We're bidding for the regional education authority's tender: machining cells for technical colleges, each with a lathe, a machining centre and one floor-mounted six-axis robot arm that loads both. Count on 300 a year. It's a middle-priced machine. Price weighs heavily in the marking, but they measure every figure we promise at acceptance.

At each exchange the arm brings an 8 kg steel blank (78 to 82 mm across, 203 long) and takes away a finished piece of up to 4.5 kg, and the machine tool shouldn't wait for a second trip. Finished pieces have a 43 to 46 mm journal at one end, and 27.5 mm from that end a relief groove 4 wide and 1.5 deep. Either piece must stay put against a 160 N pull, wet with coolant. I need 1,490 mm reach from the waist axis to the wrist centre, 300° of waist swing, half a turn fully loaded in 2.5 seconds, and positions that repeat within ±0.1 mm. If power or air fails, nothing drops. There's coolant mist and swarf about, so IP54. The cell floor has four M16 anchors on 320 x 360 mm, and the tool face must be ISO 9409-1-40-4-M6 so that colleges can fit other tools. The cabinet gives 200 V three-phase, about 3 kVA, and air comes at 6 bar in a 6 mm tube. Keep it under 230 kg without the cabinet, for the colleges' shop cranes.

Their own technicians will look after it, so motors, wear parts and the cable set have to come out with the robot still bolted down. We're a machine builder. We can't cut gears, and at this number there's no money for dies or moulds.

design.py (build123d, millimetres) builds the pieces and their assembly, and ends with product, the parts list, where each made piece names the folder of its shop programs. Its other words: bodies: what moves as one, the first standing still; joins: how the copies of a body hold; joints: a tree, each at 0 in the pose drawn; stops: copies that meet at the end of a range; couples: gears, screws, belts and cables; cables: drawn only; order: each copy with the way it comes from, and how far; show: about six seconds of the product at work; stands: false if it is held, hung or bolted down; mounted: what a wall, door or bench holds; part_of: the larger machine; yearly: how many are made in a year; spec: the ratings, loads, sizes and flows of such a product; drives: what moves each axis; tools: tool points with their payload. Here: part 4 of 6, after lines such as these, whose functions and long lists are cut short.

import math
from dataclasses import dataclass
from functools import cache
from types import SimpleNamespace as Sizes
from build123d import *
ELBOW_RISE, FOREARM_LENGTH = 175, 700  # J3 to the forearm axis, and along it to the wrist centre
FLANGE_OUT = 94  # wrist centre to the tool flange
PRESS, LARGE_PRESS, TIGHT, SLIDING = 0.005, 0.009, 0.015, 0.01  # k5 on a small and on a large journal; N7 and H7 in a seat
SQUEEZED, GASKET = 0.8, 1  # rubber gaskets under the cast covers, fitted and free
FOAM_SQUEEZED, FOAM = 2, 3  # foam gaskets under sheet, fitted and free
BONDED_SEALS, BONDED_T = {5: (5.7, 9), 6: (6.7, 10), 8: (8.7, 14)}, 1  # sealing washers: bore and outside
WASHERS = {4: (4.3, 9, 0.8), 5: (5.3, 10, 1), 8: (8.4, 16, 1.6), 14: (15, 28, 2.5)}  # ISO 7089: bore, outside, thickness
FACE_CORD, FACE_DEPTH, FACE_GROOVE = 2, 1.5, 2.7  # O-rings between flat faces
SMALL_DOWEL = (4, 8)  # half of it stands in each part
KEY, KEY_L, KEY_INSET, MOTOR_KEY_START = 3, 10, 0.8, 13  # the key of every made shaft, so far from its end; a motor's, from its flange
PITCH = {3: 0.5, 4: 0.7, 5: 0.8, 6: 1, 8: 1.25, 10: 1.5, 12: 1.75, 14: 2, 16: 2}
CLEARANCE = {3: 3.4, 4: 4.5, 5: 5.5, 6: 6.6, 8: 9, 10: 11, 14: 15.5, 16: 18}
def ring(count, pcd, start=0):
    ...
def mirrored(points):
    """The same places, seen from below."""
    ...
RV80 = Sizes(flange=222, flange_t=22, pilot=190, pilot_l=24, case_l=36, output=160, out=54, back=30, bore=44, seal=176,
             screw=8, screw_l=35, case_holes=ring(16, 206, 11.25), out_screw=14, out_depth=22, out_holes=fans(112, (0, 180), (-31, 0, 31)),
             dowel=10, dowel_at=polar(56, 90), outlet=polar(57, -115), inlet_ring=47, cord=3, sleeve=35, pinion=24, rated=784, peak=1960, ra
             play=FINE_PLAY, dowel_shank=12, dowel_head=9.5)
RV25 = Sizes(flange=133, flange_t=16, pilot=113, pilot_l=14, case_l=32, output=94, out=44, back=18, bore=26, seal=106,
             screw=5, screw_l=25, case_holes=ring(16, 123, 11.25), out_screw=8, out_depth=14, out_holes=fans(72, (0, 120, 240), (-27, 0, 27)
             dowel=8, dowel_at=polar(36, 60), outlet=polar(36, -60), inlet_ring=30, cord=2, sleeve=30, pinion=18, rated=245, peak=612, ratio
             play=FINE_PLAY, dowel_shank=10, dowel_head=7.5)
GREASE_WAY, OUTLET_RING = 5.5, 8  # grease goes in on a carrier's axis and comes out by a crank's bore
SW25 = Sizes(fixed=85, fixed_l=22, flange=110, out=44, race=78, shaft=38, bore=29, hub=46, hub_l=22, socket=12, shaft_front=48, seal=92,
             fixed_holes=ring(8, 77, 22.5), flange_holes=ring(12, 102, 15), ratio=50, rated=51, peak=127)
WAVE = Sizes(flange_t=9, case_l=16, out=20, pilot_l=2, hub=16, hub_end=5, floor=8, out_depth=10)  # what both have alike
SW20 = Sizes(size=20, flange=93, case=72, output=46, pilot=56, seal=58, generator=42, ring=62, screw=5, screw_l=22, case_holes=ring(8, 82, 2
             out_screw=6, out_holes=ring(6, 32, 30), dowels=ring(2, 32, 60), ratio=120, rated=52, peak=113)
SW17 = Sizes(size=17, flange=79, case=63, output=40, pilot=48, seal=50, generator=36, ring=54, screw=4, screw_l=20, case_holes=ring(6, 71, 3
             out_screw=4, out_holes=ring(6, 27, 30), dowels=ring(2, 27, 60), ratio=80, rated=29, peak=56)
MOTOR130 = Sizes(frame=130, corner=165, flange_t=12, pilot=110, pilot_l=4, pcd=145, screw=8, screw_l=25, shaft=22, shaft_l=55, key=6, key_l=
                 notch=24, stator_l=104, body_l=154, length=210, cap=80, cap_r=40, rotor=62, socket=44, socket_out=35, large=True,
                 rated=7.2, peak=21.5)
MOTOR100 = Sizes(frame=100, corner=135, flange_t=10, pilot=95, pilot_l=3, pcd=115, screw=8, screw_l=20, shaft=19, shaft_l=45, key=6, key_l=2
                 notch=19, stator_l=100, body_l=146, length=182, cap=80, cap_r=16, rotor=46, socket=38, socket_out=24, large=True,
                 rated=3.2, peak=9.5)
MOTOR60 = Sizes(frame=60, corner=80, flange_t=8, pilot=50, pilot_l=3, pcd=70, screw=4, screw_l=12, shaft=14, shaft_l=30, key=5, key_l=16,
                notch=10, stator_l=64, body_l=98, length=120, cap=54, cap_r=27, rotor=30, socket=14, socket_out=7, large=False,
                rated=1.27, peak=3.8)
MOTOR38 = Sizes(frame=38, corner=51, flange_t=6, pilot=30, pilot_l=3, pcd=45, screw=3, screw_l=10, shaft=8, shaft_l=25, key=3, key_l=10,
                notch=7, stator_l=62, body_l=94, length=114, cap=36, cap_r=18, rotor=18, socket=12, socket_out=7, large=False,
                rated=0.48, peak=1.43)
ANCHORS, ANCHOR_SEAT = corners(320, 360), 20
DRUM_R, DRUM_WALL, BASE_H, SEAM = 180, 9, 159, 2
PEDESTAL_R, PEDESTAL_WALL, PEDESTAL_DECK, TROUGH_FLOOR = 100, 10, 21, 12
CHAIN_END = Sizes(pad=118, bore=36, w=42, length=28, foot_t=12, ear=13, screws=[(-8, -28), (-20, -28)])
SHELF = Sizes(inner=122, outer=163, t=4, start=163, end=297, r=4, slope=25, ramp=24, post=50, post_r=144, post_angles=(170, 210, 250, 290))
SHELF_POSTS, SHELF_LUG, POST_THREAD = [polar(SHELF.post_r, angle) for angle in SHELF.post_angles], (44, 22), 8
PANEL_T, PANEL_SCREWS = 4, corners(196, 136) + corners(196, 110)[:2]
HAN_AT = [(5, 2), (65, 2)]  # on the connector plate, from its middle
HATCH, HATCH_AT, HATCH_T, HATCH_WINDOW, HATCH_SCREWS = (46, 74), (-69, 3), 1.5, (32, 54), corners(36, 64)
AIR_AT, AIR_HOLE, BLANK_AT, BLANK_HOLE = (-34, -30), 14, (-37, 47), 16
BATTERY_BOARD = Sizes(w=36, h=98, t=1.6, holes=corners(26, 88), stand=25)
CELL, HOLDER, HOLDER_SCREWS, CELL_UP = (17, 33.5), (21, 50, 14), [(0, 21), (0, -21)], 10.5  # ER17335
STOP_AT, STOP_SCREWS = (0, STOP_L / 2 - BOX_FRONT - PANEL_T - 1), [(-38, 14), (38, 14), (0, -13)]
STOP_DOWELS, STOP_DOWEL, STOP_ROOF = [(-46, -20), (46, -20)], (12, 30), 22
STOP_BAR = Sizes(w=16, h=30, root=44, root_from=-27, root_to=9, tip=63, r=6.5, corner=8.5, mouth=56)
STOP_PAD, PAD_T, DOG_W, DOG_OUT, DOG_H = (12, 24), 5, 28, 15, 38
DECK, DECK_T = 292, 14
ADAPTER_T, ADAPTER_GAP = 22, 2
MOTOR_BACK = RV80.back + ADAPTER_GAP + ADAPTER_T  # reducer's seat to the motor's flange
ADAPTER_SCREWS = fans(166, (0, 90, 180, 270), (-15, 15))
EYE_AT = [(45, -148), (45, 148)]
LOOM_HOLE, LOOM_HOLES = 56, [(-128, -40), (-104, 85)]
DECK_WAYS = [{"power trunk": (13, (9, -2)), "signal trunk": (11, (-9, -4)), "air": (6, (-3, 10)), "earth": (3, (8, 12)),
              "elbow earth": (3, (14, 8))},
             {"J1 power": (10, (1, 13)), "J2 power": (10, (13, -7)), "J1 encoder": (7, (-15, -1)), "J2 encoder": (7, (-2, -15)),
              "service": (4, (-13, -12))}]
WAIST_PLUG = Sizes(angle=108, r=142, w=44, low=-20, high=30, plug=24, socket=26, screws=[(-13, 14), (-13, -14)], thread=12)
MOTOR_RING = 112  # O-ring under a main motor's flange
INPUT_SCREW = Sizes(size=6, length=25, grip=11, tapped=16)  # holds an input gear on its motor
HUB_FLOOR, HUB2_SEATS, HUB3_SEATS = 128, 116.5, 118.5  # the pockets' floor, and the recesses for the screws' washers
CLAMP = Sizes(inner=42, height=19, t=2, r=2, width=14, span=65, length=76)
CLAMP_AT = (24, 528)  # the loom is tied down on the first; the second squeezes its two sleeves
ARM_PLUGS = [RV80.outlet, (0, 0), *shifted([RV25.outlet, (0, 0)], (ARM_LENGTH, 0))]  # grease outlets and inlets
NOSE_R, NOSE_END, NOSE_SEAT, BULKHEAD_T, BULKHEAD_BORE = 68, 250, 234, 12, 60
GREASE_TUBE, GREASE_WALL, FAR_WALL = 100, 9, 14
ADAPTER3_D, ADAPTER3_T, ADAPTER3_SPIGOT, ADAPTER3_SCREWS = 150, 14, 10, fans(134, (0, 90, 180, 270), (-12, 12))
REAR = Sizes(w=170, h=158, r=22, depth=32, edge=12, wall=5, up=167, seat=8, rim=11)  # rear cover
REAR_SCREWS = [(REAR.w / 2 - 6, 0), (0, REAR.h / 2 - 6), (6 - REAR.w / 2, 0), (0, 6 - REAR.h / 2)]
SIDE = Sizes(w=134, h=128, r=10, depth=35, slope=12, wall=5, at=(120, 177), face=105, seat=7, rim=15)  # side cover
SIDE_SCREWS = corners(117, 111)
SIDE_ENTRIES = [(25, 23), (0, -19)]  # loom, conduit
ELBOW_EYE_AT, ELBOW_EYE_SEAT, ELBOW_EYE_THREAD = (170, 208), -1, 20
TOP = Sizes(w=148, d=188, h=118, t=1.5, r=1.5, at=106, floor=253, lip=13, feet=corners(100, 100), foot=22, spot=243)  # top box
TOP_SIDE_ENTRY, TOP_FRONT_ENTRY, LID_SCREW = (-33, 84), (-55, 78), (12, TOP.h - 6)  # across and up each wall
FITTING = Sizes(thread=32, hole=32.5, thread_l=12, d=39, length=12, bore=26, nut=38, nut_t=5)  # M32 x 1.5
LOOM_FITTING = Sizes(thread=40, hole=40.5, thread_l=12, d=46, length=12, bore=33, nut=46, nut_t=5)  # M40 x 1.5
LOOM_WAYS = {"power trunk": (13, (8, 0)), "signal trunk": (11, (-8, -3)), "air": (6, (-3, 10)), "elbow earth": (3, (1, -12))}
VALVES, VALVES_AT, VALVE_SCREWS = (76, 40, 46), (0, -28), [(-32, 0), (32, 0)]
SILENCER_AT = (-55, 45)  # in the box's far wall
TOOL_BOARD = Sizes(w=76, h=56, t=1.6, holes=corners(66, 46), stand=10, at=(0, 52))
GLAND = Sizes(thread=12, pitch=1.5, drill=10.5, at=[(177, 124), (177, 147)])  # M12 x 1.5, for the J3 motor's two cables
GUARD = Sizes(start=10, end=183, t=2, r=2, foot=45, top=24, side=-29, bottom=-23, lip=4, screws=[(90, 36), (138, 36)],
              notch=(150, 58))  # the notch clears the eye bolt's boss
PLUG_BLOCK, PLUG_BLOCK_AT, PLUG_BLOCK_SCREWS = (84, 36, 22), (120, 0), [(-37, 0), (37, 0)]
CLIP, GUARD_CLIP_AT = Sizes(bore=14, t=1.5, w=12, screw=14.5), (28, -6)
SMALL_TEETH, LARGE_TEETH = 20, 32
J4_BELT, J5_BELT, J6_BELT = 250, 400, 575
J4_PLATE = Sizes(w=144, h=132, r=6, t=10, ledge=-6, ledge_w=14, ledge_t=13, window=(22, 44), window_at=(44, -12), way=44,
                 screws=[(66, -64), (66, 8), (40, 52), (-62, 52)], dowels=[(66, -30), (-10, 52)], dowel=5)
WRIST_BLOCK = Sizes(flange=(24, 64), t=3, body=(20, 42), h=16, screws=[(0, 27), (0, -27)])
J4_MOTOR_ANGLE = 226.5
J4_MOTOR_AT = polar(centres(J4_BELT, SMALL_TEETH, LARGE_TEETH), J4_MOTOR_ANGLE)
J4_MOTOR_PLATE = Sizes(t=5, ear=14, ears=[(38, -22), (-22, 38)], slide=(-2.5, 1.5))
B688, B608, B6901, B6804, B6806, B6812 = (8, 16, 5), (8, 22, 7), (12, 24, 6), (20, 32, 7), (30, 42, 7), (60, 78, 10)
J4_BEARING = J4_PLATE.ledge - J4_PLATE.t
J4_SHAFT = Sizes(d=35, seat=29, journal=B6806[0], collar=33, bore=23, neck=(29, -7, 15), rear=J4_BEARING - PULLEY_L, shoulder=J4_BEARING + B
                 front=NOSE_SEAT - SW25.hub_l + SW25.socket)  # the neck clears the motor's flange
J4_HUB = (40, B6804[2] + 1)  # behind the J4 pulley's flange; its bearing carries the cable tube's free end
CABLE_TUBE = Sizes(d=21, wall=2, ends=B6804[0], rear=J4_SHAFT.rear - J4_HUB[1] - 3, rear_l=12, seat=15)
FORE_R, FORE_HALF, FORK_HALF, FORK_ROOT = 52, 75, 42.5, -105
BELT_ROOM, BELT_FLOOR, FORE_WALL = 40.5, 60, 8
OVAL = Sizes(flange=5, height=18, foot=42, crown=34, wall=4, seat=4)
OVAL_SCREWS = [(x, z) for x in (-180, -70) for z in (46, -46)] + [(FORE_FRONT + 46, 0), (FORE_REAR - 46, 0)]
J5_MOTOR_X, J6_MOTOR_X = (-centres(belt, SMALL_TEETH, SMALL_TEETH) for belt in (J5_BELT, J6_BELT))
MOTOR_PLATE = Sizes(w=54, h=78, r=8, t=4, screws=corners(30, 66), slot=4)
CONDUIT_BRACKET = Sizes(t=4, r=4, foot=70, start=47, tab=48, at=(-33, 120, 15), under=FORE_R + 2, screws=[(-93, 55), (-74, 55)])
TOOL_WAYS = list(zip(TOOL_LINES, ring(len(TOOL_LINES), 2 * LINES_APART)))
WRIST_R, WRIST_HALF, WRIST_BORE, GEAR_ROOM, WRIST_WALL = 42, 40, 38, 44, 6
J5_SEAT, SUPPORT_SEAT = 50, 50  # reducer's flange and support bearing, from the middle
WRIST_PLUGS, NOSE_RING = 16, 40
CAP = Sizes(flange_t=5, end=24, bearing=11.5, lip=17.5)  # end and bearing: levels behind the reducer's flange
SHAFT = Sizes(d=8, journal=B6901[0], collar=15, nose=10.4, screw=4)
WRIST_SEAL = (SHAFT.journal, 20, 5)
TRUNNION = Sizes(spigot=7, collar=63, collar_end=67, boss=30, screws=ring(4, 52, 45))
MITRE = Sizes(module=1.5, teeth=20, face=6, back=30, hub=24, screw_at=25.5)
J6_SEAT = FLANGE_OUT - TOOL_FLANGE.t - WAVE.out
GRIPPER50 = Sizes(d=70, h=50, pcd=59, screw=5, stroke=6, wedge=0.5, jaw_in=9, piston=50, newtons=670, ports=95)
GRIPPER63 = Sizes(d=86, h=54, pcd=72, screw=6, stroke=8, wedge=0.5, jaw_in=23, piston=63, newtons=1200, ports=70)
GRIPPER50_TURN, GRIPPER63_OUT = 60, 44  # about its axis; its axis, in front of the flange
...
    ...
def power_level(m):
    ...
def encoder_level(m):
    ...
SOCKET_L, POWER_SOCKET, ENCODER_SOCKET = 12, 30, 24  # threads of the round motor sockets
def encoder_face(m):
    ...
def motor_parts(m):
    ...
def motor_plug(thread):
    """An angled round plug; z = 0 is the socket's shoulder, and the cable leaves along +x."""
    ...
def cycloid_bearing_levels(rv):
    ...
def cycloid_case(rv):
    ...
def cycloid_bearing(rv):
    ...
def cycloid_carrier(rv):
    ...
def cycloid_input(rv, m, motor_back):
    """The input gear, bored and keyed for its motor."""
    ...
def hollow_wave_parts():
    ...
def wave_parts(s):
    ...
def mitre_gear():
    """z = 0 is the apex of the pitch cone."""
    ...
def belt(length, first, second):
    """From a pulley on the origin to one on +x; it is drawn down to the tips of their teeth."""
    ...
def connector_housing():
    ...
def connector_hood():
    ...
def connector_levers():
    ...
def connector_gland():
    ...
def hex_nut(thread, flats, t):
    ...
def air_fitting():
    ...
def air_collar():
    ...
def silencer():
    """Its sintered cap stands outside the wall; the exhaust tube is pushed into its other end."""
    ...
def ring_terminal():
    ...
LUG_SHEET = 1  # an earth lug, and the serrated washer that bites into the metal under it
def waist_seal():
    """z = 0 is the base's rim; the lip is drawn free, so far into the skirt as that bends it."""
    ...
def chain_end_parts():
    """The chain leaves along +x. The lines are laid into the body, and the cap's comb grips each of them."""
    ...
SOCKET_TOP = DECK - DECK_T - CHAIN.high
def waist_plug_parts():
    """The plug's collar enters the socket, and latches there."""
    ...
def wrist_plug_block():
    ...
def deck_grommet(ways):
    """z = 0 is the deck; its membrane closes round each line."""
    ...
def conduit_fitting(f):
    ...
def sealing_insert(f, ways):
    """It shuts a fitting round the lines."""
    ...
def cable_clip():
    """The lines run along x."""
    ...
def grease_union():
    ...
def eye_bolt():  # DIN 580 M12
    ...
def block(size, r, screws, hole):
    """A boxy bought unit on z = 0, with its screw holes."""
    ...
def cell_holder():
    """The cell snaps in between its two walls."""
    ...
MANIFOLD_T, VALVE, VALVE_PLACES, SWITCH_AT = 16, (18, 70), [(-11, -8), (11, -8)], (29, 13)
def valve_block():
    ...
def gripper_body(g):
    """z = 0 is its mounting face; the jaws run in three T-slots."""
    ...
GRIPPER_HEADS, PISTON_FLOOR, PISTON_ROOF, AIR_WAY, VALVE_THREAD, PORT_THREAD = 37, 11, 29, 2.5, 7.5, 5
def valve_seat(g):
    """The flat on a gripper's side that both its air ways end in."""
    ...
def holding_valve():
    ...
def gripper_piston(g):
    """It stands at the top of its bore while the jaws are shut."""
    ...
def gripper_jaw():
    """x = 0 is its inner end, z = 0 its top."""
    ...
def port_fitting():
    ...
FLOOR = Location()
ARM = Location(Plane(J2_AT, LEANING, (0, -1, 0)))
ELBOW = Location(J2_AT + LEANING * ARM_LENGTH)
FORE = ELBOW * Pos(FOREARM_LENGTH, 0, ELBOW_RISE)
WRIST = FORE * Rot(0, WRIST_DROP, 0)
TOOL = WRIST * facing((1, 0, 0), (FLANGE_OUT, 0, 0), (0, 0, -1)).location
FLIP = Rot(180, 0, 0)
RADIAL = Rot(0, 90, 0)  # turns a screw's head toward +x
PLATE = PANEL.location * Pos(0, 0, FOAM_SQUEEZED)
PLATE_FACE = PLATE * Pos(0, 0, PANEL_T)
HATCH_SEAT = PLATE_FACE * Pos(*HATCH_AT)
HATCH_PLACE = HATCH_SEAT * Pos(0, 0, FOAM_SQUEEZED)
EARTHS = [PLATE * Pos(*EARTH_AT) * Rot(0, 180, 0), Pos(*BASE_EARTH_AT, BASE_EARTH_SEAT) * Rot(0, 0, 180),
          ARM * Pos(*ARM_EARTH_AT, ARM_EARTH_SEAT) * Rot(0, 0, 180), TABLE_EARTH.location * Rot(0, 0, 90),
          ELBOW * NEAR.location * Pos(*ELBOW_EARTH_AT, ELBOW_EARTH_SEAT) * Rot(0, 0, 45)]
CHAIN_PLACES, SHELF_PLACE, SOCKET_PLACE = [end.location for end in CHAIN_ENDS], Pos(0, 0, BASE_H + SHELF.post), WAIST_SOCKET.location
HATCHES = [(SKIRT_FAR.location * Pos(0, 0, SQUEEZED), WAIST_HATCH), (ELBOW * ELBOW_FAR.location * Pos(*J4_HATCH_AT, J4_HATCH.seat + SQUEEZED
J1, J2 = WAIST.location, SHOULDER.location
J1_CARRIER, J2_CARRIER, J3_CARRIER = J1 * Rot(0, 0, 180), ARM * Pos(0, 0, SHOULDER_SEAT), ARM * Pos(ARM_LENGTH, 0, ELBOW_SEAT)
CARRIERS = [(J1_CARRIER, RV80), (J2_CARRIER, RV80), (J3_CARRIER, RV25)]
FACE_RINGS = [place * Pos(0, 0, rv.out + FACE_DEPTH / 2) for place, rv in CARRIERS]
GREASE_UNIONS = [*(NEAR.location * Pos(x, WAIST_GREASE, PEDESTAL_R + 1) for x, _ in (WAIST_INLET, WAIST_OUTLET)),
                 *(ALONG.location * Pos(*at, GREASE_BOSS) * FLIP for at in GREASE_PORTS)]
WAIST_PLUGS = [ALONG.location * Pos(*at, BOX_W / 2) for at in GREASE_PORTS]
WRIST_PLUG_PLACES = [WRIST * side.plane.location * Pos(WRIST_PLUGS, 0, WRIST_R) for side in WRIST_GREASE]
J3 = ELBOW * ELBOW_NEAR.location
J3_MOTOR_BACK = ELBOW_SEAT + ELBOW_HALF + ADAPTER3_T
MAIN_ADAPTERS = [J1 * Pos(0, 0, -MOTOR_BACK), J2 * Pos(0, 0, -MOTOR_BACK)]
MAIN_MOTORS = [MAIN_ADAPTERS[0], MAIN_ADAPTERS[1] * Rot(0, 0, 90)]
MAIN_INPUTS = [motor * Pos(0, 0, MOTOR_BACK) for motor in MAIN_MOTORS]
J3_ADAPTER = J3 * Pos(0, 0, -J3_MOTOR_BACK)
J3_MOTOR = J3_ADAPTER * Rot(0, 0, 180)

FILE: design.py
J4, J4_BACK = ELBOW * ELBOW_NOSE.location, ELBOW * ELBOW_BACK.location
J4_AXIS = J4 * Pos(0, 0, -NOSE_SEAT)
J4_CARRIAGE = J4_BACK * Pos(*J4_MOTOR_AT, -J4_MOTOR_PLATE.t)
J4_MOTOR = J4_CARRIAGE * Rot(0, 0, 180)
J4_PULLEYS = [J4_MOTOR * Pos(0, 0, J4_MOTOR_PLATE.t + J4_BELT_AT - J4_PULLEY.screw_at), J4_AXIS * Pos(0, 0, J4_SHAFT.rear)]
TUBE_MOUTH = J4_AXIS * Pos(0, 0, CABLE_TUBE.rear)
WRIST_BLOCK_PLACE = J4_BACK * Pos(*J4_PLATE.window_at, J4_PLATE.t)
REAR_PLACE = J4_BACK * Pos(*REAR_AT, REAR_FACE + SQUEEZED)
SIDE_PLACE = ELBOW * NEAR.location * Pos(*SIDE.at, SIDE.face + SQUEEZED)
BOX = ELBOW * Pos(TOP.at, 0, TOP.floor)
BOX_WALLS = [BOX * NEAR.location * Pos(0, 0, TOP.d / 2), BOX * ALONG.location * Pos(0, 0, TOP.w / 2)]
LOOM_ENTRY, CONDUIT_ENTRY = (SIDE_PLACE * Pos(*at, SIDE.depth) for at in SIDE_ENTRIES)
FITTINGS = [(CONDUIT_ENTRY, SIDE.wall), *((wall * Pos(*at), TOP.t) for wall, at in zip(BOX_WALLS, (TOP_SIDE_ENTRY, TOP_FRONT_ENTRY))),
            (FORE * Pos(*CONDUIT_BRACKET.at) * Rot(0, -90, 0), CONDUIT_BRACKET.t)]
UNDER_FORK = FORE * Pos(0, 0, -CONDUIT_BRACKET.under)
LID_SCREWS = [BOX * facing((0, side, 0), (LID_SCREW[0], 0, LID_SCREW[1])).location for side in (-1, 1)]
SILENCER = BOX * NEAR.location * Pos(*SILENCER_AT, -TOP.d / 2) * FLIP
GUARD_PLACE = ELBOW * Pos(0, 0, ELBOW_RISE)
GUARD_FACE = GUARD_PLACE * NEAR.location * Pos(0, 0, GUARD.t / 2 - GUARD.side)
PLUG_BLOCK_PLACE = GUARD_FACE * Pos(*PLUG_BLOCK_AT)
CLIPS = [GUARD_FACE * Pos(*GUARD_CLIP_AT), TOOL * BRACKET_CLIP.location]
ELBOW_EYE = ELBOW * ELBOW_FAR.location * Pos(*FAR_EYE_AT, ELBOW_EYE_SEAT)
J3_GLANDS = [ELBOW * ELBOW_FAR.location * Pos(*at) for at in GLANDS_AT]
SIDES = [FORE * FORE_NEAR.location, FORE * FORE_FAR.location]
OVALS = [side * Pos(0, 0, FORE_HALF + SQUEEZED) for side in SIDES]
WRIST_MOTORS = [side * Pos(x, 0, BELT_FLOOR) for side, x in zip(SIDES, (J5_MOTOR_X, J6_MOTOR_X))]
J5_DRIVE = facing((0, 1, 0), (0, -J5_SEAT, 0)).location
WAVE_CASES = [FORE * J5_DRIVE, WRIST * facing((1, 0, 0), (J6_SEAT, 0, 0), (0, 1, 0)).location]
WAVE_OUTPUTS, WAVE_UNITS = [WRIST * J5_DRIVE, TOOL * Pos(0, 0, J6_SEAT - FLANGE_OUT)], (SW20, SW17)
CROSS = WRIST * FORE_FAR.location
MITRES = [CROSS, WAVE_CASES[1] * Pos(0, 0, -J6_SEAT)]
WRIST_BELT_AT = CROSS_END - WRIST_PULLEY.screw_at
WRIST_PULLEYS = [*(motor * Pos(0, 0, WRIST_BELT_AT - WRIST_PULLEY.screw_at - BELT_FLOOR) for motor in WRIST_MOTORS),
                 WAVE_CASES[0] * Pos(0, 0, SHAFT_END), CROSS * Pos(0, 0, CROSS_END) * FLIP]
INPUT_BEARINGS = [case * Pos(0, 0, -CAP.bearing - B6901[2]) for case in WAVE_CASES]
SMALL_BEARINGS = [case * Pos(0, 0, WAVE.floor) for case in WAVE_CASES]
CROSS_BEARINGS = [CROSS * Pos(0, 0, level) for level in (TRUNNION_START, CROSS_SHOULDERS[1])]
KEYED_SHAFTS = [(J4_AXIS, J4_SHAFT_KEYS), *((case, INPUT_KEYS) for case in WAVE_CASES), (CROSS, CROSS_KEYS)]
KEY_PLACES = [shaft * KEY_SIDE.location * Pos((start[0] + end[0]) / 2, 0, keyseat.floor)
              for shaft, side in KEYED_SHAFTS for keyseat in side.features.values() for start, end in keyseat.paths]
GRIPPERS = [(TOOL * Pos(0, 0, BRACKET_FACE) * Rot(0, 0, GRIPPER50_TURN), GRIPPER50), (TOOL * BRACKET_FOOT_PLANE.location, GRIPPER63)]
JAWS = [place * Rot(0, 0, 60 + 120 * k) * Pos(g.jaw_in, 0, g.h + JAW.proud) for place, g in GRIPPERS for k in range(3)]
# The front fingers are turned round, and close on a blank of 77 to 83; the lower ones on a finished piece's journal of 42 to 46.
FINGERS = [jaw * Pos(JAW.screws[0][0] + JAW.screws[1][0], 0, 0) * Rot(0, 0, 180) for jaw in JAWS[:3]] + JAWS[3:]
HOLDING_VALVES = [place * valve_seat(g).location for place, g in GRIPPERS]
PORTS = [valve * Pos(*at, HOLDING_VALVE.size[2]) for valve in HOLDING_VALVES for at in HOLDING_VALVE.ports]
# The three large motors, and how their two plugs are turned.
BIG_MOTORS = [(MAIN_MOTORS[0], MOTOR130, (65, -60)), (MAIN_MOTORS[1], MOTOR130, (90, 90)), (J3_MOTOR, MOTOR100, (-90, -90))]
OUTWARD = Rot(0, -90, 0)
POWER_PLUGS = [place * Pos(-m.frame / 2 - m.socket_out, 0, power_level(m)) * OUTWARD * Rot(0, 0, turned[0]) for place, m, turned in BIG_MOTORS]
ENCODER_PLUGS = [place * Pos(-encoder_face(m), 0, encoder_level(m)) * OUTWARD * Rot(0, 0, turned[1]) for place, m, turned in BIG_MOTORS]
SERVICE_PLUG = Pos(-DRUM_R - 16, 0, DECK - 16) * FLIP  # it hangs on its cord
STOP = Pos(*STOP_AT, BASE_H)
STOP_PADS = [STOP * facing((side, 0, 0), (side * STOP_BAR.w / 2, STOP_BAR.tip - 1 - STOP_PAD[0] / 2, STOP_BAR.h - 0.5 - STOP_PAD[1] / 2),
                           (0, 1, 0)).location for side in (1, -1)]


def spread(place, points, level=0):
    return [place * Pos(x, y, level) for x, y in points]


def clocking(place, at, level):
    """Where a diamond pin stands: its lands face round the joint's axis, and leave it free along the radius."""
    return place * Pos(*at, level) * Rot(0, 0, math.degrees(math.atan2(at[1], at[0])))


def copies(part, places):
    return [place * part for place in places]


def on_key(hub, level, shaft, length, key=KEY):
    """Where a set screw stands whose tip bears on a key."""
    return hub * Pos(key_top(shaft, key) + length, 0, level) * RADIAL


if __name__ == "__main__":
    main_motor, elbow_motor, j4_motor, wrist_motor = map(motor_parts, (MOTOR130, MOTOR100, MOTOR60, MOTOR38))
    hollow_wave, wrist_wave, flange_wave = hollow_wave_parts(), wave_parts(SW20), wave_parts(SW17)
    chain_end, waist_plug = chain_end_parts(), waist_plug_parts()
    elbow_pin = diamond_pin(RV25.dowel, RV25.dowel_head, RV25.dowel_shank)
    small_pin = diamond_pin(SMALL_DOWEL[0], SMALL_DOWEL[1] / 2, SMALL_DOWEL[1] / 2)
    hans = spread(PLATE_FACE, HAN_AT)
    assembly = Compound(children=[
        FLOOR * make_base(),  # Base-1
        *copies(anchor_bolt(), spread(FLOOR, ANCHORS, ANCHOR_SEAT)),  # Anchor bolt
        PANEL.location * Pos(0, 0, (FOAM_SQUEEZED - FOAM) / 2) * make_panel_gasket(),  # Panel gasket-1
        *copies(spacer(5), spread(PANEL.location, PANEL_SCREWS) + spread(UNDER_FORK, CONDUIT_BRACKET.screws)),  # Spacer
        PLATE * make_connector_plate(),  # Connector plate-1
        *copies(button_screw(5, 12), spread(PLATE_FACE, PANEL_SCREWS)),  # Panel screw
        *copies(connector_housing(), hans),  # Connector housing
        *copies(connector_hood(), hans),  # Connector hood
        *copies(connector_levers(), hans),  # Connector levers
        *copies(connector_gland(), hans),  # Connector gland
        *copies(cap_screw(4, 8), spread(PLATE_FACE, HAN_SCREWS, 4)),  # Connector screw
        PLATE_FACE * Pos(*AIR_AT) * air_fitting(),  # Air inlet-1
        PLATE_FACE * Pos(*AIR_AT) * air_collar(),  # Air inlet collar-1
        PLATE * Pos(*AIR_AT, -4) * hex_nut(AIR_HOLE, 17, 4),  # Air inlet nut-1
        PLATE_FACE * Pos(*BLANK_AT) * bush(0, -PANEL_T - 2, (BLANK_HOLE + 2, -PANEL_T), (BLANK_HOLE, 0), (BLANK_HOLE + 5, 2)),  # Blanking plug-1
        *copies(bush(WASHERS[5][0], 0, (10, LUG_SHEET)), EARTHS),  # Earth washer
        *copies(ring_terminal(), [place * Pos(0, 0, LUG_SHEET) for place in EARTHS]),  # Earth lug
        EARTHS[0] * Pos(0, 0, 2 * LUG_SHEET) * button_screw(5, 6),  # Plate earth screw-1
        *copies(button_screw(5, 10), [place * Pos(0, 0, 2 * LUG_SHEET) for place in EARTHS[1:]]),  # Earth screw
        *copies(grease_union(), GREASE_UNIONS),  # Grease union
        *copies(chain_end.body, CHAIN_PLACES),  # Chain end
        *copies(chain_end.cap, CHAIN_PLACES),  # Chain end cap
        *copies(cap_screw(5, 20), [p for place in CHAIN_PLACES for p in spread(place, CHAIN_END.screws, CHAIN_END.foot_t)]),  # Chain screw
        *copies(shelf_post(), spread(FLOOR, SHELF_POSTS, BASE_H)),  # Shelf post
        SHELF_PLACE * make_chain_shelf(),  # Chain shelf-1
        *copies(sunk_screw(4, 10), spread(SHELF_PLACE, SHELF_POSTS, SHELF.t - (SHELF_SINK - SUNK_HEAD * 4) / 2)),  # Shelf screw
        SOCKET_PLACE * waist_plug.plug,  # Waist plug-1
        SOCKET_PLACE * waist_plug.socket,  # Waist socket-1
        *copies(bonded_seal(5), spread(SOCKET_PLACE, WAIST_PLUG.screws, SOCKET_TOP + DECK_T)),  # Socket screw seal
        *copies(cap_screw(5, 25), spread(SOCKET_PLACE, WAIST_PLUG.screws, SOCKET_TOP + DECK_T + BONDED_T)),  # Socket screw
        HATCHES[0][0] * Pos(0, 0, -(SQUEEZED + GASKET) / 2) * make_waist_hatch_gasket(),  # Waist hatch gasket-1
        HATCHES[0][0] * make_waist_hatch(),  # Waist hatch-1
        *copies(button_screw(4, 12), [p for place, hatch in HATCHES for p in spread(place, hatch.screws, hatch.t)]),  # Hatch screw
        Pos(0, 0, BASE_H) * waist_seal(),  # Waist seal-1
        HATCH_SEAT * Pos(0, 0, (FOAM_SQUEEZED - FOAM) / 2) * make_battery_gasket(),  # Battery gasket-1
        *copies(spacer(3), spread(HATCH_SEAT, HATCH_SCREWS)),  # Small spacer
        HATCH_PLACE * make_battery_cover(),  # Battery cover-1
        *copies(button_screw(3, 8), spread(HATCH_PLACE, HATCH_SCREWS + HOLDER_SCREWS, HATCH_T)),  # Battery screw
        HATCH_PLACE * FLIP * cell_holder(),  # Cell holder-1
        HATCH_PLACE * FLIP * Pos(0, 0, CELL_UP) * NEAR.location * bush(0, -CELL[1] / 2, (CELL[0], CELL[1] / 2)),  # Cell-1
        *copies(bush(3, 0, (STANDOFF_HOLE, BATTERY_BOARD.stand)), [place * FLIP for place in spread(PLATE_FACE, BATTERY_POSTS)]),  # Battery board post
        HATCH_SEAT * FLIP * Pos(0, 0, BATTERY_BOARD.stand) * make_battery_board(),  # Battery board-1
        *copies(button_screw(3, 6), spread(HATCH_SEAT * FLIP, BATTERY_BOARD.holes, BATTERY_BOARD.stand + BATTERY_BOARD.t)
                + spread(BOX, TOP_POSTS, TOOL_BOARD.stand + TOOL_BOARD.t)),  # Board screw
        STOP * make_stop_block(),  # Stop block-1
        STOP * make_stop_bar(),  # Stop bar-1
        *copies(make_stop_pad(), STOP_PADS),  # Stop pad
        *copies(dowel(*STOP_DOWEL), spread(STOP, STOP_DOWELS, -STOP_DOWEL[1] / 2)),  # Stop dowel
        *copies(cap_screw(10, 50), spread(STOP, STOP_SCREWS[:2], STOP_BAR.h) + spread(STOP, STOP_SCREWS[2:], STOP_BAR.h - 0.1)),  # Stop block screw
        FLOOR * make_turntable(),  # Turntable-1
        DRAIN_WAY.location * make_drain_tube(),  # Drain tube-1
        *copies(eye_bolt(), [*spread(FLOOR, EYE_AT, EYE_SEAT), ELBOW_EYE]),  # Eye bolt
        Pos(*LOOM_HOLES[0], DECK) * deck_grommet(DECK_WAYS[0]),  # Deck grommet-1
        Pos(*LOOM_HOLES[1], DECK) * deck_grommet(DECK_WAYS[1]),  # Motor lead grommet-1
        *copies(o_ring(MOTOR_RING, FACE_CORD), [place * Pos(0, 0, FACE_DEPTH / 2) for place in MAIN_ADAPTERS]),  # Motor O ring
        *copies(make_main_adapter(), MAIN_ADAPTERS),  # Main adapter
        *copies(lip_seal(MAIN_SEAL, INPUT_GRIP, SEAL_PRESS), [place * Pos(0, 0, ADAPTER_T - SEAL_T - 1) for place in MAIN_ADAPTERS]),  # Main input seal
        *copies(pilot_ring(RV80.pilot, RV80.cord), [place * Pos(0, 0, 6) for place in MAIN_ADAPTERS] + [place * Pos(0, 0, -RV80.pilot_l / 2)
                for place in (J1, J2)]),  # Main O ring
        *copies(cap_screw(8, 25), [p for place in MAIN_ADAPTERS for p in spread(place, ADAPTER_SCREWS, ADAPTER_HEADS)]),  # Main adapter screw
        *copies(bonded_seal(8), [p for place in MAIN_ADAPTERS for p in spread(place, ADAPTER_SCREWS, ADAPTER_HEADS - BONDED_T)]),  # Adapter screw seal
        *copies(cycloid_case(RV80), (J1, J2)),  # Main reducer case
        *copies(cycloid_bearing(RV80), [place * Pos(0, 0, level) for place in (J1, J2) for level in cycloid_bearing_levels(RV80)]),  # Main reducer bearing
        *copies(lip_seal((RV80.output, RV80.seal, 8)), [place * Pos(0, 0, RV80.case_l) * FLIP for place in (J1, J2)]),  # Main reducer seal
        *copies(cycloid_carrier(RV80), (J1_CARRIER, J2_CARRIER)),  # Main reducer carrier
        *copies(o_ring(RV80.inlet_ring, FACE_CORD), FACE_RINGS[:2]),  # Main inlet ring
        FACE_RINGS[2] * o_ring(RV25.inlet_ring, FACE_CORD),  # Elbow inlet ring-1
        *copies(o_ring(OUTLET_RING, FACE_CORD), [place * Pos(*rv.outlet) for place, (_, rv) in zip(FACE_RINGS, CARRIERS)]),  # Outlet ring
        *copies(cycloid_input(RV80, MOTOR130, MOTOR_BACK), MAIN_INPUTS),  # Main input gear
        *copies(cap_screw(RV80.screw, RV80.screw_l), [p for place in (J1, J2) for p in spread(place, RV80.case_holes, RV80.flange_t)]),  # Main case screw
        *copies(cap_screw(14, 40), spread(J1, RV80.out_holes, RV80.out + PEDESTAL_DECK)),  # Waist carrier screw
        *copies(washer(14), spread(ARM, RV80.out_holes, HUB2_SEATS)),  # Shoulder carrier washer
        *copies(cap_screw(14, 45), spread(ARM, RV80.out_holes, HUB2_SEATS + WASHERS[14][2])),  # Shoulder carrier screw
        *copies(diamond_pin(RV80.dowel, RV80.dowel_head, RV80.dowel_shank),
                [clocking(place, RV80.dowel_at, RV80.out - RV80.dowel_head) for place in (J1_CARRIER, J2_CARRIER)]),  # Main carrier dowel
        *copies(cap_screw(INPUT_SCREW.size, INPUT_SCREW.length),
                [place * Pos(0, 0, m.shaft_l + INPUT_SCREW.grip + BONDED_T) for place, m, _ in BIG_MOTORS]),  # Input gear screw
        *copies(bonded_seal(INPUT_SCREW.size), [place * Pos(0, 0, m.shaft_l + INPUT_SCREW.grip) for place, m, _ in BIG_MOTORS]),  # Input screw seal
        *copies(main_motor.stator, MAIN_MOTORS),  # Main motor stator
        *copies(main_motor.brake, MAIN_MOTORS),  # Main motor brake
        *copies(main_motor.encoder, MAIN_MOTORS),  # Main motor encoder
        *copies(main_motor.rotor, MAIN_MOTORS),  # Main motor rotor
        *copies(cap_screw(8, MOTOR130.screw_l), [p for place in MAIN_MOTORS
                                                 for p in spread(place * FLIP, ring(4, MOTOR130.pcd, 45), MOTOR130.flange_t)]),  # Main motor screw
        *copies(motor_plug(POWER_SOCKET), POWER_PLUGS),  # Power plug
        *copies(motor_plug(ENCODER_SOCKET), ENCODER_PLUGS),  # Encoder plug
        SERVICE_PLUG * bush(0, 0, (10, 8), (18, 34), (14, 44)),  # Service plug-1
        ARM * make_lower_arm(),  # Lower arm-1
        *copies(set_screw(8, 8), WAIST_PLUGS + spread(ARM, ARM_PLUGS, HUB_FLOOR) + WRIST_PLUG_PLACES),  # Grease plug
        *copies(make_loom_clamp(), [ARM * Pos(x, 0, HUB_FLOOR) for x in CLAMP_AT]),  # Loom clamp
        *copies(cap_screw(5, 10), spread(ARM, CLAMP_SCREWS, HUB_FLOOR + CLAMP.t)),  # Clamp screw
        ELBOW * make_elbow_housing(),  # Elbow housing-1
        J3 * cycloid_case(RV25),  # Elbow reducer case-1
        *copies(cycloid_bearing(RV25), [J3 * Pos(0, 0, level) for level in cycloid_bearing_levels(RV25)]),  # Elbow reducer bearing
        J3 * Pos(0, 0, RV25.case_l) * FLIP * lip_seal((RV25.output, RV25.seal, 8)),  # Elbow reducer seal-1
        J3_CARRIER * cycloid_carrier(RV25),  # Elbow reducer carrier-1
        J3_MOTOR * Pos(0, 0, J3_MOTOR_BACK) * cycloid_input(RV25, MOTOR100, J3_MOTOR_BACK),  # Elbow input gear-1
        *copies(cap_screw(RV25.screw, RV25.screw_l), spread(J3, RV25.case_holes, RV25.flange_t)),  # Elbow case screw
        *copies(washer(8), spread(ARM * Pos(*FAR_HUB), RV25.out_holes, HUB3_SEATS)),  # Elbow carrier washer

        *copies(cap_screw(RV25.out_screw, 35), spread(ARM * Pos(*FAR_HUB), RV25.out_holes, HUB3_SEATS + WASHERS[8][2])),  # Elbow carrier screw
        clocking(J3_CARRIER, RV25.dowel_at, RV25.out - RV25.dowel_head) * elbow_pin,  # Elbow carrier dowel-1
        J3_ADAPTER * make_elbow_adapter(),  # Elbow adapter-1
        J3_ADAPTER * Pos(0, 0, ADAPTER3_T + 5.5) * pilot_ring(GREASE_TUBE, RV25.cord),  # Elbow adapter ring-1
        J3 * Pos(0, 0, -RV25.pilot_l / 2) * pilot_ring(RV25.pilot, RV25.cord),  # Elbow reducer ring-1
        J3_ADAPTER * Pos(0, 0, ADAPTER3_L - SEAL_T - 1) * lip_seal(ELBOW_SEAL, INPUT_GRIP, SEAL_PRESS),  # Elbow input seal-1
        *copies(cap_screw(6, 25), spread(J3_ADAPTER * FLIP, ADAPTER3_SCREWS)),  # Elbow adapter screw
        J3_MOTOR * elbow_motor.stator,  # Elbow motor stator-1
        J3_MOTOR * elbow_motor.brake,  # Elbow motor brake-1
        J3_MOTOR * elbow_motor.encoder,  # Elbow motor encoder-1
        J3_MOTOR * elbow_motor.rotor,  # Elbow motor rotor-1
        *copies(cap_screw(8, MOTOR100.screw_l), spread(J3_MOTOR * FLIP, ring(4, MOTOR100.pcd, 45), MOTOR100.flange_t)),  # Elbow motor screw
        *copies(bush(7.2, -8, (GLAND.thread, 0), (17, 5), (15, 19)), J3_GLANDS),  # Motor cable gland
        PLUG_BLOCK_PLACE * block(PLUG_BLOCK, 2, PLUG_BLOCK_SCREWS, CLEARANCE[4]),  # Plug block-1
        *copies(cap_screw(4, 30), spread(PLUG_BLOCK_PLACE, PLUG_BLOCK_SCREWS, PLUG_BLOCK[2])),  # Plug block screw
        GUARD_PLACE * make_shaft_guard(),  # Shaft guard-1
        *copies(cap_screw(4, 10), spread(GUARD_PLACE * NEAR.location, GUARD.screws, GUARD.t / 2 - GUARD_WALL)),  # Guard screw
        *copies(cable_clip(), CLIPS),  # Cable clip
        *copies(cap_screw(4, 10), [place * Pos(0, CLIP.screw, 2 * CLIP.t) for place in CLIPS]),  # Clip screw
        ELBOW * ELBOW_FAR.location * Pos(*ACCESS_AT, -1) * set_screw(6, 8),  # Access plug-1
        J4 * hollow_wave.fixed,  # Forearm reducer ring-1
        J4 * hollow_wave.flange,  # Forearm reducer flange-1
        J4 * hollow_wave.rollers,  # Forearm reducer bearing-1
        J4 * Pos(0, 0, SW25.fixed_l) * hollow_wave.seal,  # Forearm reducer seal-1
        J4 * hollow_wave.generator,  # Forearm wave generator-1
        on_key(J4, 6 - SW25.hub_l, J4_SHAFT.d, 4) * set_screw(4, 4),  # Generator set screw-1
        *copies(cap_screw(4, 20), spread(J4 * FLIP, SW25.fixed_holes, BULKHEAD_T)),  # Forearm ring screw
        *copies(cap_screw(4, 30), spread(J4 * FLIP, SW25.flange_holes, -SW25.fixed_l)),  # Forearm flange screw
        J4_AXIS * make_j4_shaft(),  # J4 shaft-1
        *copies(parallel_key(), KEY_PLACES),  # Key
        J4_AXIS * make_cable_tube(),  # Cable tube-1
        TUBE_MOUTH * bush(CLIP.bore, -2, (CABLE_TUBE.ends + 2, 0), (TUBE_BORE, 8)),  # Tube bush-1
        J4_PULLEYS[1] * Pos(0, 0, -J4_HUB[1]) * outer_ring(B6804),  # Tube bearing outer-1
        J4_PULLEYS[1] * Pos(0, 0, -J4_HUB[1]) * inner_ring(B6804),  # Tube bearing inner-1
        J4_BACK * make_j4_plate(),  # J4 plate-1
        *copies(cap_screw(5, 20), spread(J4_BACK, J4_PLATE.screws, J4_PLATE.t)),  # J4 plate screw
        *copies(dowel(J4_PLATE.dowel, 16), spread(J4_BACK, J4_PLATE.dowels, -8)),  # J4 plate dowel
        WRIST_BLOCK_PLACE * wrist_plug_block(),  # Wrist plug block-1
        *copies(cap_screw(4, 12), spread(WRIST_BLOCK_PLACE, WRIST_BLOCK.screws, WRIST_BLOCK.t)),  # Wrist block screw
        HATCHES[1][0] * Pos(0, 0, -(SQUEEZED + GASKET) / 2) * make_j4_hatch_gasket(),  # J4 hatch gasket-1
        HATCHES[1][0] * make_j4_hatch(),  # J4 hatch-1
        J4_AXIS * Pos(0, 0, J4_BEARING) * outer_ring(B6806),  # J4 bearing outer-1
        J4_AXIS * Pos(0, 0, J4_BEARING) * inner_ring(B6806),  # J4 bearing inner-1
        J4_CARRIAGE * make_j4_motor_plate(),  # J4 motor plate-1
        J4_MOTOR * j4_motor.stator,  # J4 motor stator-1
        J4_MOTOR * j4_motor.brake,  # J4 motor brake-1
        J4_MOTOR * j4_motor.encoder,  # J4 motor encoder-1
        J4_MOTOR * j4_motor.rotor,  # J4 motor rotor-1
        *copies(cap_screw(4, MOTOR60.screw_l), spread(J4_MOTOR * FLIP, ring(4, MOTOR60.pcd, 45), MOTOR60.flange_t)),  # J4 motor screw
        *copies(washer(5), spread(J4_BACK, J4_EARS, J4_PLATE.t)),  # J4 tension washer
        *copies(cap_screw(5, 16), spread(J4_BACK, J4_EARS, J4_PLATE.t + WASHERS[5][2])),  # J4 tension screw
        J4_PULLEYS[0] * make_j4_motor_pulley(),  # J4 motor pulley-1
        J4_PULLEYS[1] * make_j4_pulley(),  # J4 pulley-1
        on_key(J4_PULLEYS[0], J4_MOTOR_PULLEY.screw_at, MOTOR60.shaft, 4, MOTOR60.key) * set_screw(3, 4),  # Motor pulley set screw-1
        on_key(J4_PULLEYS[1], J4_PULLEY.screw_at, J4_SHAFT.seat, 6) * set_screw(3, 6),  # J4 pulley set screw-1
        J4_BACK * Rot(0, 0, J4_MOTOR_ANGLE) * Pos(0, 0, J4_BELT_AT) * belt(J4_BELT, LARGE_TEETH, SMALL_TEETH),  # J4 belt-1
        REAR_PLACE * Pos(0, 0, -(SQUEEZED + GASKET) / 2) * make_rear_gasket(),  # Rear gasket-1
        REAR_PLACE * make_rear_cover(),  # Rear cover-1
        SIDE_PLACE * Pos(0, 0, -(SQUEEZED + GASKET) / 2) * make_side_gasket(),  # Side gasket-1
        SIDE_PLACE * make_side_cover(),  # Side cover-1
        *copies(cap_screw(5, 16), spread(REAR_PLACE, REAR_SCREWS, REAR.seat)),  # Elbow cover screw
        *copies(cap_screw(5, 16), spread(SIDE_PLACE, SIDE_SCREWS, SIDE.seat)),  # Side cover screw
        LOOM_ENTRY * conduit_fitting(LOOM_FITTING),  # Loom fitting-1
        LOOM_ENTRY * Pos(0, 0, -SIDE.wall - LOOM_FITTING.nut_t) * hex_nut(LOOM_FITTING.thread, LOOM_FITTING.nut, LOOM_FITTING.nut_t),  # Loom nut-1
        LOOM_ENTRY * sealing_insert(LOOM_FITTING, LOOM_WAYS.values()),  # Loom insert-1
        *copies(conduit_fitting(FITTING), [place for place, _ in FITTINGS]),  # Conduit fitting
        *copies(hex_nut(FITTING.thread, FITTING.nut, FITTING.nut_t),
                [place * Pos(0, 0, -wall - FITTING.nut_t) for place, wall in FITTINGS]),  # Conduit nut
        FITTINGS[3][0] * sealing_insert(FITTING, TOOL_WAYS),  # Sealing insert-1
        *copies(make_box_foot(), spread(ELBOW, BOX_FEET, TOP.spot)),  # Box foot
        BOX * make_top_box(),  # Top box-1
        *copies(cap_screw(5, 20), spread(BOX, TOP.feet, TOP.t + BONDED_T)),  # Box screw
        *copies(bonded_seal(5), spread(BOX, TOP.feet, TOP.t)),  # Box screw seal
        *copies(bush(4, -0.9, (CLINCH_HOLE, 0), (7.9, 2)),
                [place * FLIP for place in spread(BOX, VALVE_NUTS) + [p * Pos(0, 0, TOP.d / 2 - TOP.t) for p in LID_SCREWS]
                 + spread(GUARD_FACE, GUARD_NUTS, -GUARD.t)]),  # Clinch nut
        BOX * Pos(*VALVES_AT, TOP.t) * valve_block(),  # Gripper valves-1
        *copies(cap_screw(4, 20), spread(BOX, VALVE_NUTS, TOP.t + MANIFOLD_T)),  # Valve screw
        SILENCER * silencer(),  # Silencer-1
        SILENCER * Pos(0, 0, -TOP.t - 4) * hex_nut(AIR_HOLE, 17, 4),  # Silencer nut-1
        *copies(bush(3, 0, (STANDOFF_HOLE, TOOL_BOARD.stand)), spread(BOX, TOP_POSTS)),  # Tool board post
        BOX * Pos(*TOOL_BOARD.at, TOOL_BOARD.stand) * make_tool_board(),  # Tool board-1
        BOX * Pos(0, 0, TOP.h + FOAM_SQUEEZED - FOAM) * make_lid_gasket(),  # Lid gasket-1
        BOX * Pos(0, 0, LID_TOP) * FLIP * make_top_lid(),  # Top lid-1
        *copies(button_screw(4, 6), [place * Pos(0, 0, LID.d / 2) for place in LID_SCREWS]),  # Lid screw
        FORE * make_forearm(),  # Forearm-1
        UNDER_FORK * Pos(CONDUIT_BRACKET.at[0], 0, 0) * make_conduit_bracket(),  # Conduit bracket-1
        *copies(cap_screw(5, 12), spread(UNDER_FORK * FLIP, mirrored(CONDUIT_BRACKET.screws), CONDUIT_BRACKET.t)),  # Conduit bracket screw
        *copies(make_motor_plate(), WRIST_MOTORS),  # Motor plate
        *copies(cap_screw(4, 12), [p for place in WRIST_MOTORS for p in spread(place, MOTOR_PLATE.screws, MOTOR_PLATE.t)]),  # Motor plate screw
        *copies(wrist_motor.stator, WRIST_MOTORS),  # Wrist motor stator
        *copies(wrist_motor.brake, WRIST_MOTORS),  # Wrist motor brake
        *copies(wrist_motor.encoder, WRIST_MOTORS),  # Wrist motor encoder
        *copies(wrist_motor.rotor, WRIST_MOTORS),  # Wrist motor rotor
        *copies(cap_screw(3, MOTOR38.screw_l), [p for place in WRIST_MOTORS
                                                for p in spread(place * FLIP, ring(4, MOTOR38.pcd, 45), MOTOR38.flange_t)]),  # Wrist motor screw
        *copies(make_wrist_pulley(), WRIST_PULLEYS),  # Wrist pulley
        *copies(set_screw(3, 6), [on_key(hub, WRIST_PULLEY.screw_at, SHAFT.d, 6) for hub in WRIST_PULLEYS]
                + [on_key(hub, MITRE.screw_at, SHAFT.d, 6) for hub in MITRES]),  # Set screw
        SIDES[0] * Pos(J5_MOTOR_X, 0, WRIST_BELT_AT) * belt(J5_BELT, SMALL_TEETH, SMALL_TEETH),  # J5 belt-1
        SIDES[1] * Pos(J6_MOTOR_X, 0, WRIST_BELT_AT) * belt(J6_BELT, SMALL_TEETH, SMALL_TEETH),  # J6 belt-1
        *copies(make_oval_gasket(), [place * Pos(0, 0, -(SQUEEZED + GASKET) / 2) for place in OVALS]),  # Oval gasket
        *copies(make_oval_cover(), OVALS),  # Oval cover
        *copies(cap_screw(4, 12), [p for place in OVALS for p in spread(place, OVAL_SCREWS, OVAL.seat)]),  # Oval cover screw
        WRIST * make_wrist_body(),  # Wrist body-1
        WAVE_CASES[0] * wrist_wave.case,  # Wrist reducer case-1
        WAVE_CASES[0] * wrist_wave.rollers,  # Wrist reducer bearing-1
        WAVE_CASES[0] * Pos(0, 0, WAVE.case_l) * FLIP * wrist_wave.seal,  # Wrist reducer seal-1
        WAVE_OUTPUTS[0] * wrist_wave.output,  # Wrist reducer output-1
        WAVE_CASES[0] * wrist_wave.generator,  # Wrist wave generator-1
        WAVE_CASES[1] * flange_wave.case,  # Flange reducer case-1
        WAVE_CASES[1] * flange_wave.rollers,  # Flange reducer bearing-1
        WAVE_CASES[1] * Pos(0, 0, WAVE.case_l) * FLIP * flange_wave.seal,  # Flange reducer seal-1
        WAVE_OUTPUTS[1] * flange_wave.output,  # Flange reducer output-1
        WAVE_CASES[1] * flange_wave.generator,  # Flange wave generator-1
        *copies(small_pin, [clocking(place, unit.dowels[0], WAVE.out - SMALL_DOWEL[1] / 2)
                            for place, unit in zip(WAVE_OUTPUTS, WAVE_UNITS)]),  # Output dowel
        *copies(washer(SHAFT.screw), [place * Pos(0, 0, SHAFT_CLAMP) for place in WAVE_CASES]),  # Shaft end washer
        *copies(button_screw(SHAFT.screw, 8), [place * Pos(0, 0, SHAFT_CLAMP + WASHERS[4][2]) for place in WAVE_CASES]),  # Shaft end screw
        WAVE_CASES[0] * make_large_bearing_cap(),  # Large bearing cap-1
        WAVE_CASES[1] * make_bearing_cap(),  # Bearing cap-1
        WAVE_CASES[0] * Pos(0, 0, CAP_FACE - FACE_DEPTH / 2) * o_ring(SW20.ring, FACE_CORD),  # Large cap ring-1
        WAVE_CASES[1] * Pos(0, 0, CAP_FACE - FACE_DEPTH / 2) * o_ring(SW17.ring, FACE_CORD),  # Cap ring-1
        WAVE_CASES[1] * Pos(0, 0, CAP_BACK - FACE_DEPTH / 2) * o_ring(NOSE_RING, FACE_CORD),  # Nose ring-1
        CROSS * Pos(0, 0, TRUNNION_RING) * pilot_ring(GEAR_ROOM, FACE_CORD),  # Trunnion ring-1
        *copies(lip_seal(WRIST_SEAL, INPUT_GRIP, SEAL_PRESS), [*(place * Pos(0, 0, -CAP.end) for place in WAVE_CASES),
                                                               CROSS * Pos(0, 0, TRUNNION_SEAL + WRIST_SEAL[2]) * FLIP]),  # Wrist input seal
        *copies(make_input_shaft(), WAVE_CASES),  # Input shaft
        *copies(outer_ring(B6901), INPUT_BEARINGS),  # Input bearing outer
        *copies(inner_ring(B6901), INPUT_BEARINGS),  # Input bearing inner
        *copies(outer_ring(B688), SMALL_BEARINGS),  # Small bearing outer
        *copies(inner_ring(B688), SMALL_BEARINGS),  # Small bearing inner
        *copies(outer_ring(B608), CROSS_BEARINGS),  # Cross bearing outer
        *copies(inner_ring(B608), CROSS_BEARINGS),  # Cross bearing inner
        *copies(cap_screw(SW20.screw, SW20.screw_l), spread(WAVE_CASES[0] * FLIP, SW20.case_holes, -CAP_BACK)),  # Wrist case screw
        *copies(cap_screw(SW17.screw, SW17.screw_l), spread(WAVE_CASES[1], SW17.case_holes)),  # Flange case screw
        *copies(bonded_seal(SW20.out_screw), spread(WAVE_OUTPUTS[0], SW20.out_holes, WAVE.out + WRIST_WALL)),  # Output screw seal
        *copies(cap_screw(SW20.out_screw, 16), spread(WAVE_OUTPUTS[0], SW20.out_holes, WAVE.out + WRIST_WALL + BONDED_T)),  # Wrist output screw
        *copies(cap_screw(SW17.out_screw, 12), spread(WAVE_OUTPUTS[1], SW17.out_holes, WAVE.out + F.grip)),  # Flange screw
        CROSS * make_trunnion(),  # Trunnion-1
        *copies(cap_screw(4, 35), spread(CROSS, TRUNNION.screws, TRUNNION.collar_end)),  # Trunnion screw
        CROSS * Pos(0, 0, SUPPORT_SEAT) * outer_ring(B6812),  # Support bearing outer-1
        CROSS * Pos(0, 0, SUPPORT_SEAT) * inner_ring(B6812),  # Support bearing inner-1
        CROSS * make_cross_shaft(),  # Cross shaft-1
        *copies(mitre_gear(), MITRES),  # Mitre gear
        *copies(make_gear_spacer(), [place * Pos(0, 0, MITRE.back) for place in MITRES]
                + [place * Pos(0, 0, WAVE.hub_end) for place in WAVE_CASES]),  # Gear spacer
        TOOL * make_tool_flange(),  # Tool flange-1
        TOOL * Pos(*F.dowel_at, -7) * dowel(F.dowel, 12),  # Tool dowel-1
        TOOL * make_gripper_bracket(),  # Gripper bracket-1
        *copies(cap_screw(6, 12), spread(TOOL, F.holes, BRACKET_HEADS)),  # Bracket screw
        GRIPPERS[0][0] * gripper_body(GRIPPER50),  # Front gripper-1
        GRIPPERS[1][0] * gripper_body(GRIPPER63),  # Lower gripper-1
        GRIPPERS[0][0] * gripper_piston(GRIPPER50),  # Front piston-1
        GRIPPERS[1][0] * gripper_piston(GRIPPER63),  # Lower piston-1
        *copies(gripper_jaw(), JAWS[:3]),  # Front jaw
        *copies(gripper_jaw(), JAWS[3:]),  # Lower jaw
        *copies(cap_screw(GRIPPER50.screw, 45), spread(GRIPPERS[0][0], ring(3, GRIPPER50.pcd), GRIPPER_HEADS)),  # Front gripper screw
        *copies(cap_screw(GRIPPER63.screw, 45), spread(GRIPPERS[1][0], ring(3, GRIPPER63.pcd), GRIPPER_HEADS)),  # Lower gripper screw
        *copies(dowel(*SMALL_DOWEL), [place * Pos(*GRIPPER_DOWELS[0], -SMALL_DOWEL[1] / 2) for place, _ in GRIPPERS]),  # Gripper dowel
        *copies(small_pin, [clocking(place, GRIPPER_DOWELS[1], SMALL_DOWEL[1] / 2) * FLIP for place, _ in GRIPPERS]),  # Gripper diamond pin
        *copies(holding_valve(), HOLDING_VALVES),  # Holding valve
        *copies(o_ring(*VALVE_RING), [p for place in HOLDING_VALVES for p in spread(place, HOLDING_VALVE.ports, VALVE_RING_DEPTH / 2)]),  # Valve ring
        *copies(cap_screw(4, 16), [place * Pos(0, 0, HOLDING_VALVE.seat) for place in HOLDING_VALVES]),  # Holding valve screw
        *copies(port_fitting(), PORTS),  # Port fitting
        *copies(bush(4.2, 0, (JAW_SLEEVE[0] - SLIDING, JAW_SLEEVE[1])),
                [p for place in JAWS for p in spread(place, JAW.screws, -JAW_SLEEVE[1] / 2)]),  # Jaw sleeve
        *copies(make_finger(), FINGERS[:3]),  # Finger
        *copies(make_lower_finger(), FINGERS[3:]),  # Lower finger
        *copies(cap_screw(4, 16), [p for place in JAWS for p in spread(place, JAW.screws, FINGER.heads)]),  # Finger screw
    ])


# ================================================================ the product


def point(place, x=0, y=0, z=0):
    return [round(v, 3) for v in (place * Pos(x, y, z)).position]


def way(place, x=0, y=0, z=1):
    return [round(v, 6) for v in (place * Pos(x, y, z)).position - place.position]


def some(name, first, last=None):
    return [f"{name}-{k}" for k in range(first, (last or first) + 1)]


def each(number, *names):
    return [f"{name}-{number}" for name in names]


def made(material, finish, *names):
    return {name: {"folder": name.lower().replace(" ", "_"), "material": material, "finish": finish} for name in names}


def bought(what, finish, material, **parts):
    """One bought unit; each of its parts with its grams, or with its grams and its threads."""
    return {name.replace("_", " "): {"bought": what, "finish": finish, "material": material,
                                     **({"grams": v[0], "threads": v[1]} if isinstance(v, tuple) else {"grams": v})} for name, v in parts.items()}


def standard(finish="blackened steel", **parts):
    return {name.replace("_", " "): {"bought": what, "finish": finish} for name, what in parts.items()}


def thread(d, start, end, male=False, pitch=None):
    return {"male": male, "d": d, "pitch": pitch or PITCH[d], "from": list(start), "to": list(end)}


def threads(points, d, top, bottom):
    return [thread(d, (*at, top), (*at, bottom)) for at in points]

def motor(name, what, m, kilos):
    power, encoder = -m.frame / 2 - m.socket_out, -encoder_face(m)
    sockets = [[thread(d, (x, 0, z), (x - SOCKET_L, 0, z), True, 1.5)] if m.large else []
               for d, x, z in ((POWER_SOCKET, power, power_level(m)), (ENCODER_SOCKET, encoder, encoder_level(m)))]
    shaft_end = threads([(0, 0)], INPUT_SCREW.size, m.shaft_l, m.shaft_l - INPUT_SCREW.tapped) if m.large else []
    parts = {"stator": round(550 * kilos), "brake": (round(190 * kilos), sockets[0]), "encoder": (round(50 * kilos), sockets[1])}
    what += ", 200 V, with keyed shaft, 24 V spring brake and 17-bit absolute encoder"
    return {**bought(what, "black paint", "aluminium", **{f"{name} {part}": v for part, v in parts.items()}),
            **bought(what, "steel", "steel", **{f"{name} rotor": (round(210 * kilos), shaft_end)})}


def cycloid(name, size, rv, kilos, gear_grams):
    what = f"cycloidal reducer size {size}, 1:{rv.ratio}, {rv.rated} N m, with main bearings, seal and input gear"
    output = threads(rv.out_holes, rv.out_screw, rv.out, rv.out - rv.out_depth)
    return {**bought(what, "steel", "steel", **{f"{name} reducer case": round(310 * kilos), f"{name} reducer bearing": round(25 * kilos),
                                                f"{name} reducer carrier": (round(600 * kilos), output), f"{name} input gear": gear_grams}),
            **bought(what, "black rubber", "rubber NBR", **{f"{name} reducer seal": round(4 * kilos)})}


def strain_wave(name, unit, kilos):
    what = f"strain wave reducer size {unit.size}, high-torque series, 1:{unit.ratio}, {unit.rated} N m, with crossed roller bearing, seal and keyed hub"
    output = threads(unit.out_holes, unit.out_screw, WAVE.out, WAVE.out - WAVE.out_depth)
    return {**bought(what, "blackened steel", "steel", **{f"{name} reducer case": round(615 * kilos), f"{name} reducer bearing": round(95 * kilos),
                                                          f"{name} wave generator": round(83 * kilos),
                                                          f"{name} reducer output": (round(200 * kilos), output)}),
            **bought(what, "black rubber", "rubber NBR", **{f"{name} reducer seal": round(7 * kilos)})}


WHITE = "#eeece2 paint"
HOLLOW_WAVE = f"strain wave reducer size 25, high-torque series, hollow shaft, 1:{SW25.ratio}, {SW25.rated} N m, with crossed roller bearing and seals"
WAIST_PLUG_SET = "keyed and latching modular plug and socket, 250 V: power, brake, signal and earth contacts, and a coupling for 6 mm air tube"
HAN_SET = ("rectangular connector size 10B, 250 V (power: three modules, each 3 x 40 A and 4 x 10 A; signals: 42 x 10 A): "
           "bulkhead housing with gasket, hood, levers and conduit gland")
AIR_INLET = "push-in bulkhead union, 6 mm tube, M14 x 1"
GRIPPER_NAMES = [f"three-jaw gripper with air cylinder of bore {g.piston}, rack drive, {g.stroke * g.wedge:g} mm a jaw, 6 bar, clamping sensor"
                 for g in (GRIPPER50, GRIPPER63)]
JAW_THREADS = threads(JAW.screws, 4, -JAW_SLEEVE[1] / 2, -JAW.depth)


def valve_thread(g):
    return [thread(4, point(valve_seat(g).location), point(valve_seat(g).location, z=-VALVE_THREAD))]


def ball_bearing(name, size, bearing, grams):
    return bought(f"ball bearing {size}, {' x '.join(map(str, bearing))}", "steel", "steel",
                  **{f"{name} outer": round(0.62 * grams), f"{name} inner": round(0.38 * grams)})


PIECES = {
    **made("cast iron", WHITE, "Base", "Turntable"),
    **made("aluminium A356", WHITE, "Lower arm", "Elbow housing", "Forearm", "Rear cover", "Side cover", "Oval cover"),
    **made("aluminium 6061-T6", WHITE, "Wrist body", "Box foot", "Drain tube"),
    **made("aluminium 6061-T6", "aluminium", "Main adapter", "Elbow adapter", "J4 plate", "Cable tube", "Bearing cap", "Wrist pulley",
           "J4 motor pulley", "J4 pulley", "Gripper bracket", "Large bearing cap"),
    **made("aluminium 5052-H32", WHITE, "J4 hatch"),
    **made("steel C45", "blackened steel", "J4 shaft", "Input shaft", "Cross shaft", "Gear spacer", "Trunnion", "Tool flange"),
    **made("steel C45", "nickel steel", "Finger", "Lower finger"),
    **made("mild steel S235", WHITE, "Stop block", "Connector plate"),
    **made("mild steel S235", "zinc steel", "Motor plate", "J4 motor plate", "Conduit bracket", "Stop bar", "Chain shelf"),
    **made("steel DC01", WHITE, "Battery cover", "Top box", "Top lid", "Waist hatch"),
    **made("steel DC01", "zinc steel", "Loom clamp", "Shaft guard"),
    **made("rubber NBR", "black rubber", "Oval gasket", "Rear gasket", "Side gasket", "Stop pad", "Waist hatch gasket", "J4 hatch gasket"),
    **made("foam", "black rubber", "Panel gasket", "Battery gasket", "Lid gasket"),  # closed-cell EPDM
    **made("FR4", "green", "Battery board", "Tool board"),
    **motor("Main motor", "AC servo motor, 130 frame, 1.5 kW, 7.2 N m", MOTOR130, 9),
    **motor("Elbow motor", "AC servo motor, 100 frame, 1 kW, 3.2 N m", MOTOR100, 4.5),
    **motor("J4 motor", "AC servo motor, 60 frame, 400 W, 1.27 N m", MOTOR60, 1.7),
    **motor("Wrist motor", "AC servo motor, 38 frame, 150 W, 0.48 N m", MOTOR38, 0.8),
    **cycloid("Main", "80E", RV80, 13.1, 450),
    **cycloid("Elbow", "25N", RV25, 3.8, 650),
    **bought(HOLLOW_WAVE, "steel", "steel", Forearm_reducer_ring=(620, threads(SW25.fixed_holes, 4, 0, 10)), Forearm_reducer_flange=720,
             Forearm_reducer_bearing=130, Forearm_wave_generator=(590, [thread(4, (SW25.hub / 2, 0, 6 - SW25.hub_l),
                                                                               (keyway_top(J4_SHAFT.d), 0, 6 - SW25.hub_l))])),
    **bought(HOLLOW_WAVE, "black rubber", "rubber NBR", Forearm_reducer_seal=10),
    **strain_wave("Wrist", SW20, 0.98), **strain_wave("Flange", SW17, 0.68),
    **bought("mitre gear, module 1.5, 20 teeth, hardened, bore 8 with keyway", "steel", "steel",
             Mitre_gear=(55, [thread(3, (MITRE.hub / 2, 0, MITRE.screw_at), (keyway_top(SHAFT.d), 0, MITRE.screw_at))])),
    **bought(f"parallel key DIN 6885 A {KEY} x {KEY} x {KEY_L}", "steel", "steel", Key=0.7),
    **{f"{axis} belt": {"bought": f"toothed belt HTD {length}-5M-9", "finish": "black rubber", "material": "rubber CR", "grams": round(length / 30)}
       for axis, length in (("J4", J4_BELT), ("J5", J5_BELT), ("J6", J6_BELT))},
    **standard("steel", **{f"{name} bearing {part}": f"BEARING {size}" for part in ("outer", "inner")
                           for name, size in (("Small", 688), ("Input", 6901), ("Cross", 608))}),
    **ball_bearing("Tube bearing", "6804-2RS", B6804, 18), **ball_bearing("J4 bearing", "6806-2RS", B6806, 25),
    **ball_bearing("Support bearing", "6812-2RS", B6812, 105),
    **bought("shaft seal 12 x 20 x 5", "black rubber", "rubber FKM", Wrist_input_seal=3),
    **bought("face seal with one lip, 342 x 352 x 7", "black rubber", "rubber NBR", Waist_seal=32),
    **bought("shaft seal 35 x 52 x 7", "black rubber", "rubber NBR", Main_input_seal=14),
    **bought("shaft seal 30 x 47 x 7", "black rubber", "rubber NBR", Elbow_input_seal=12),
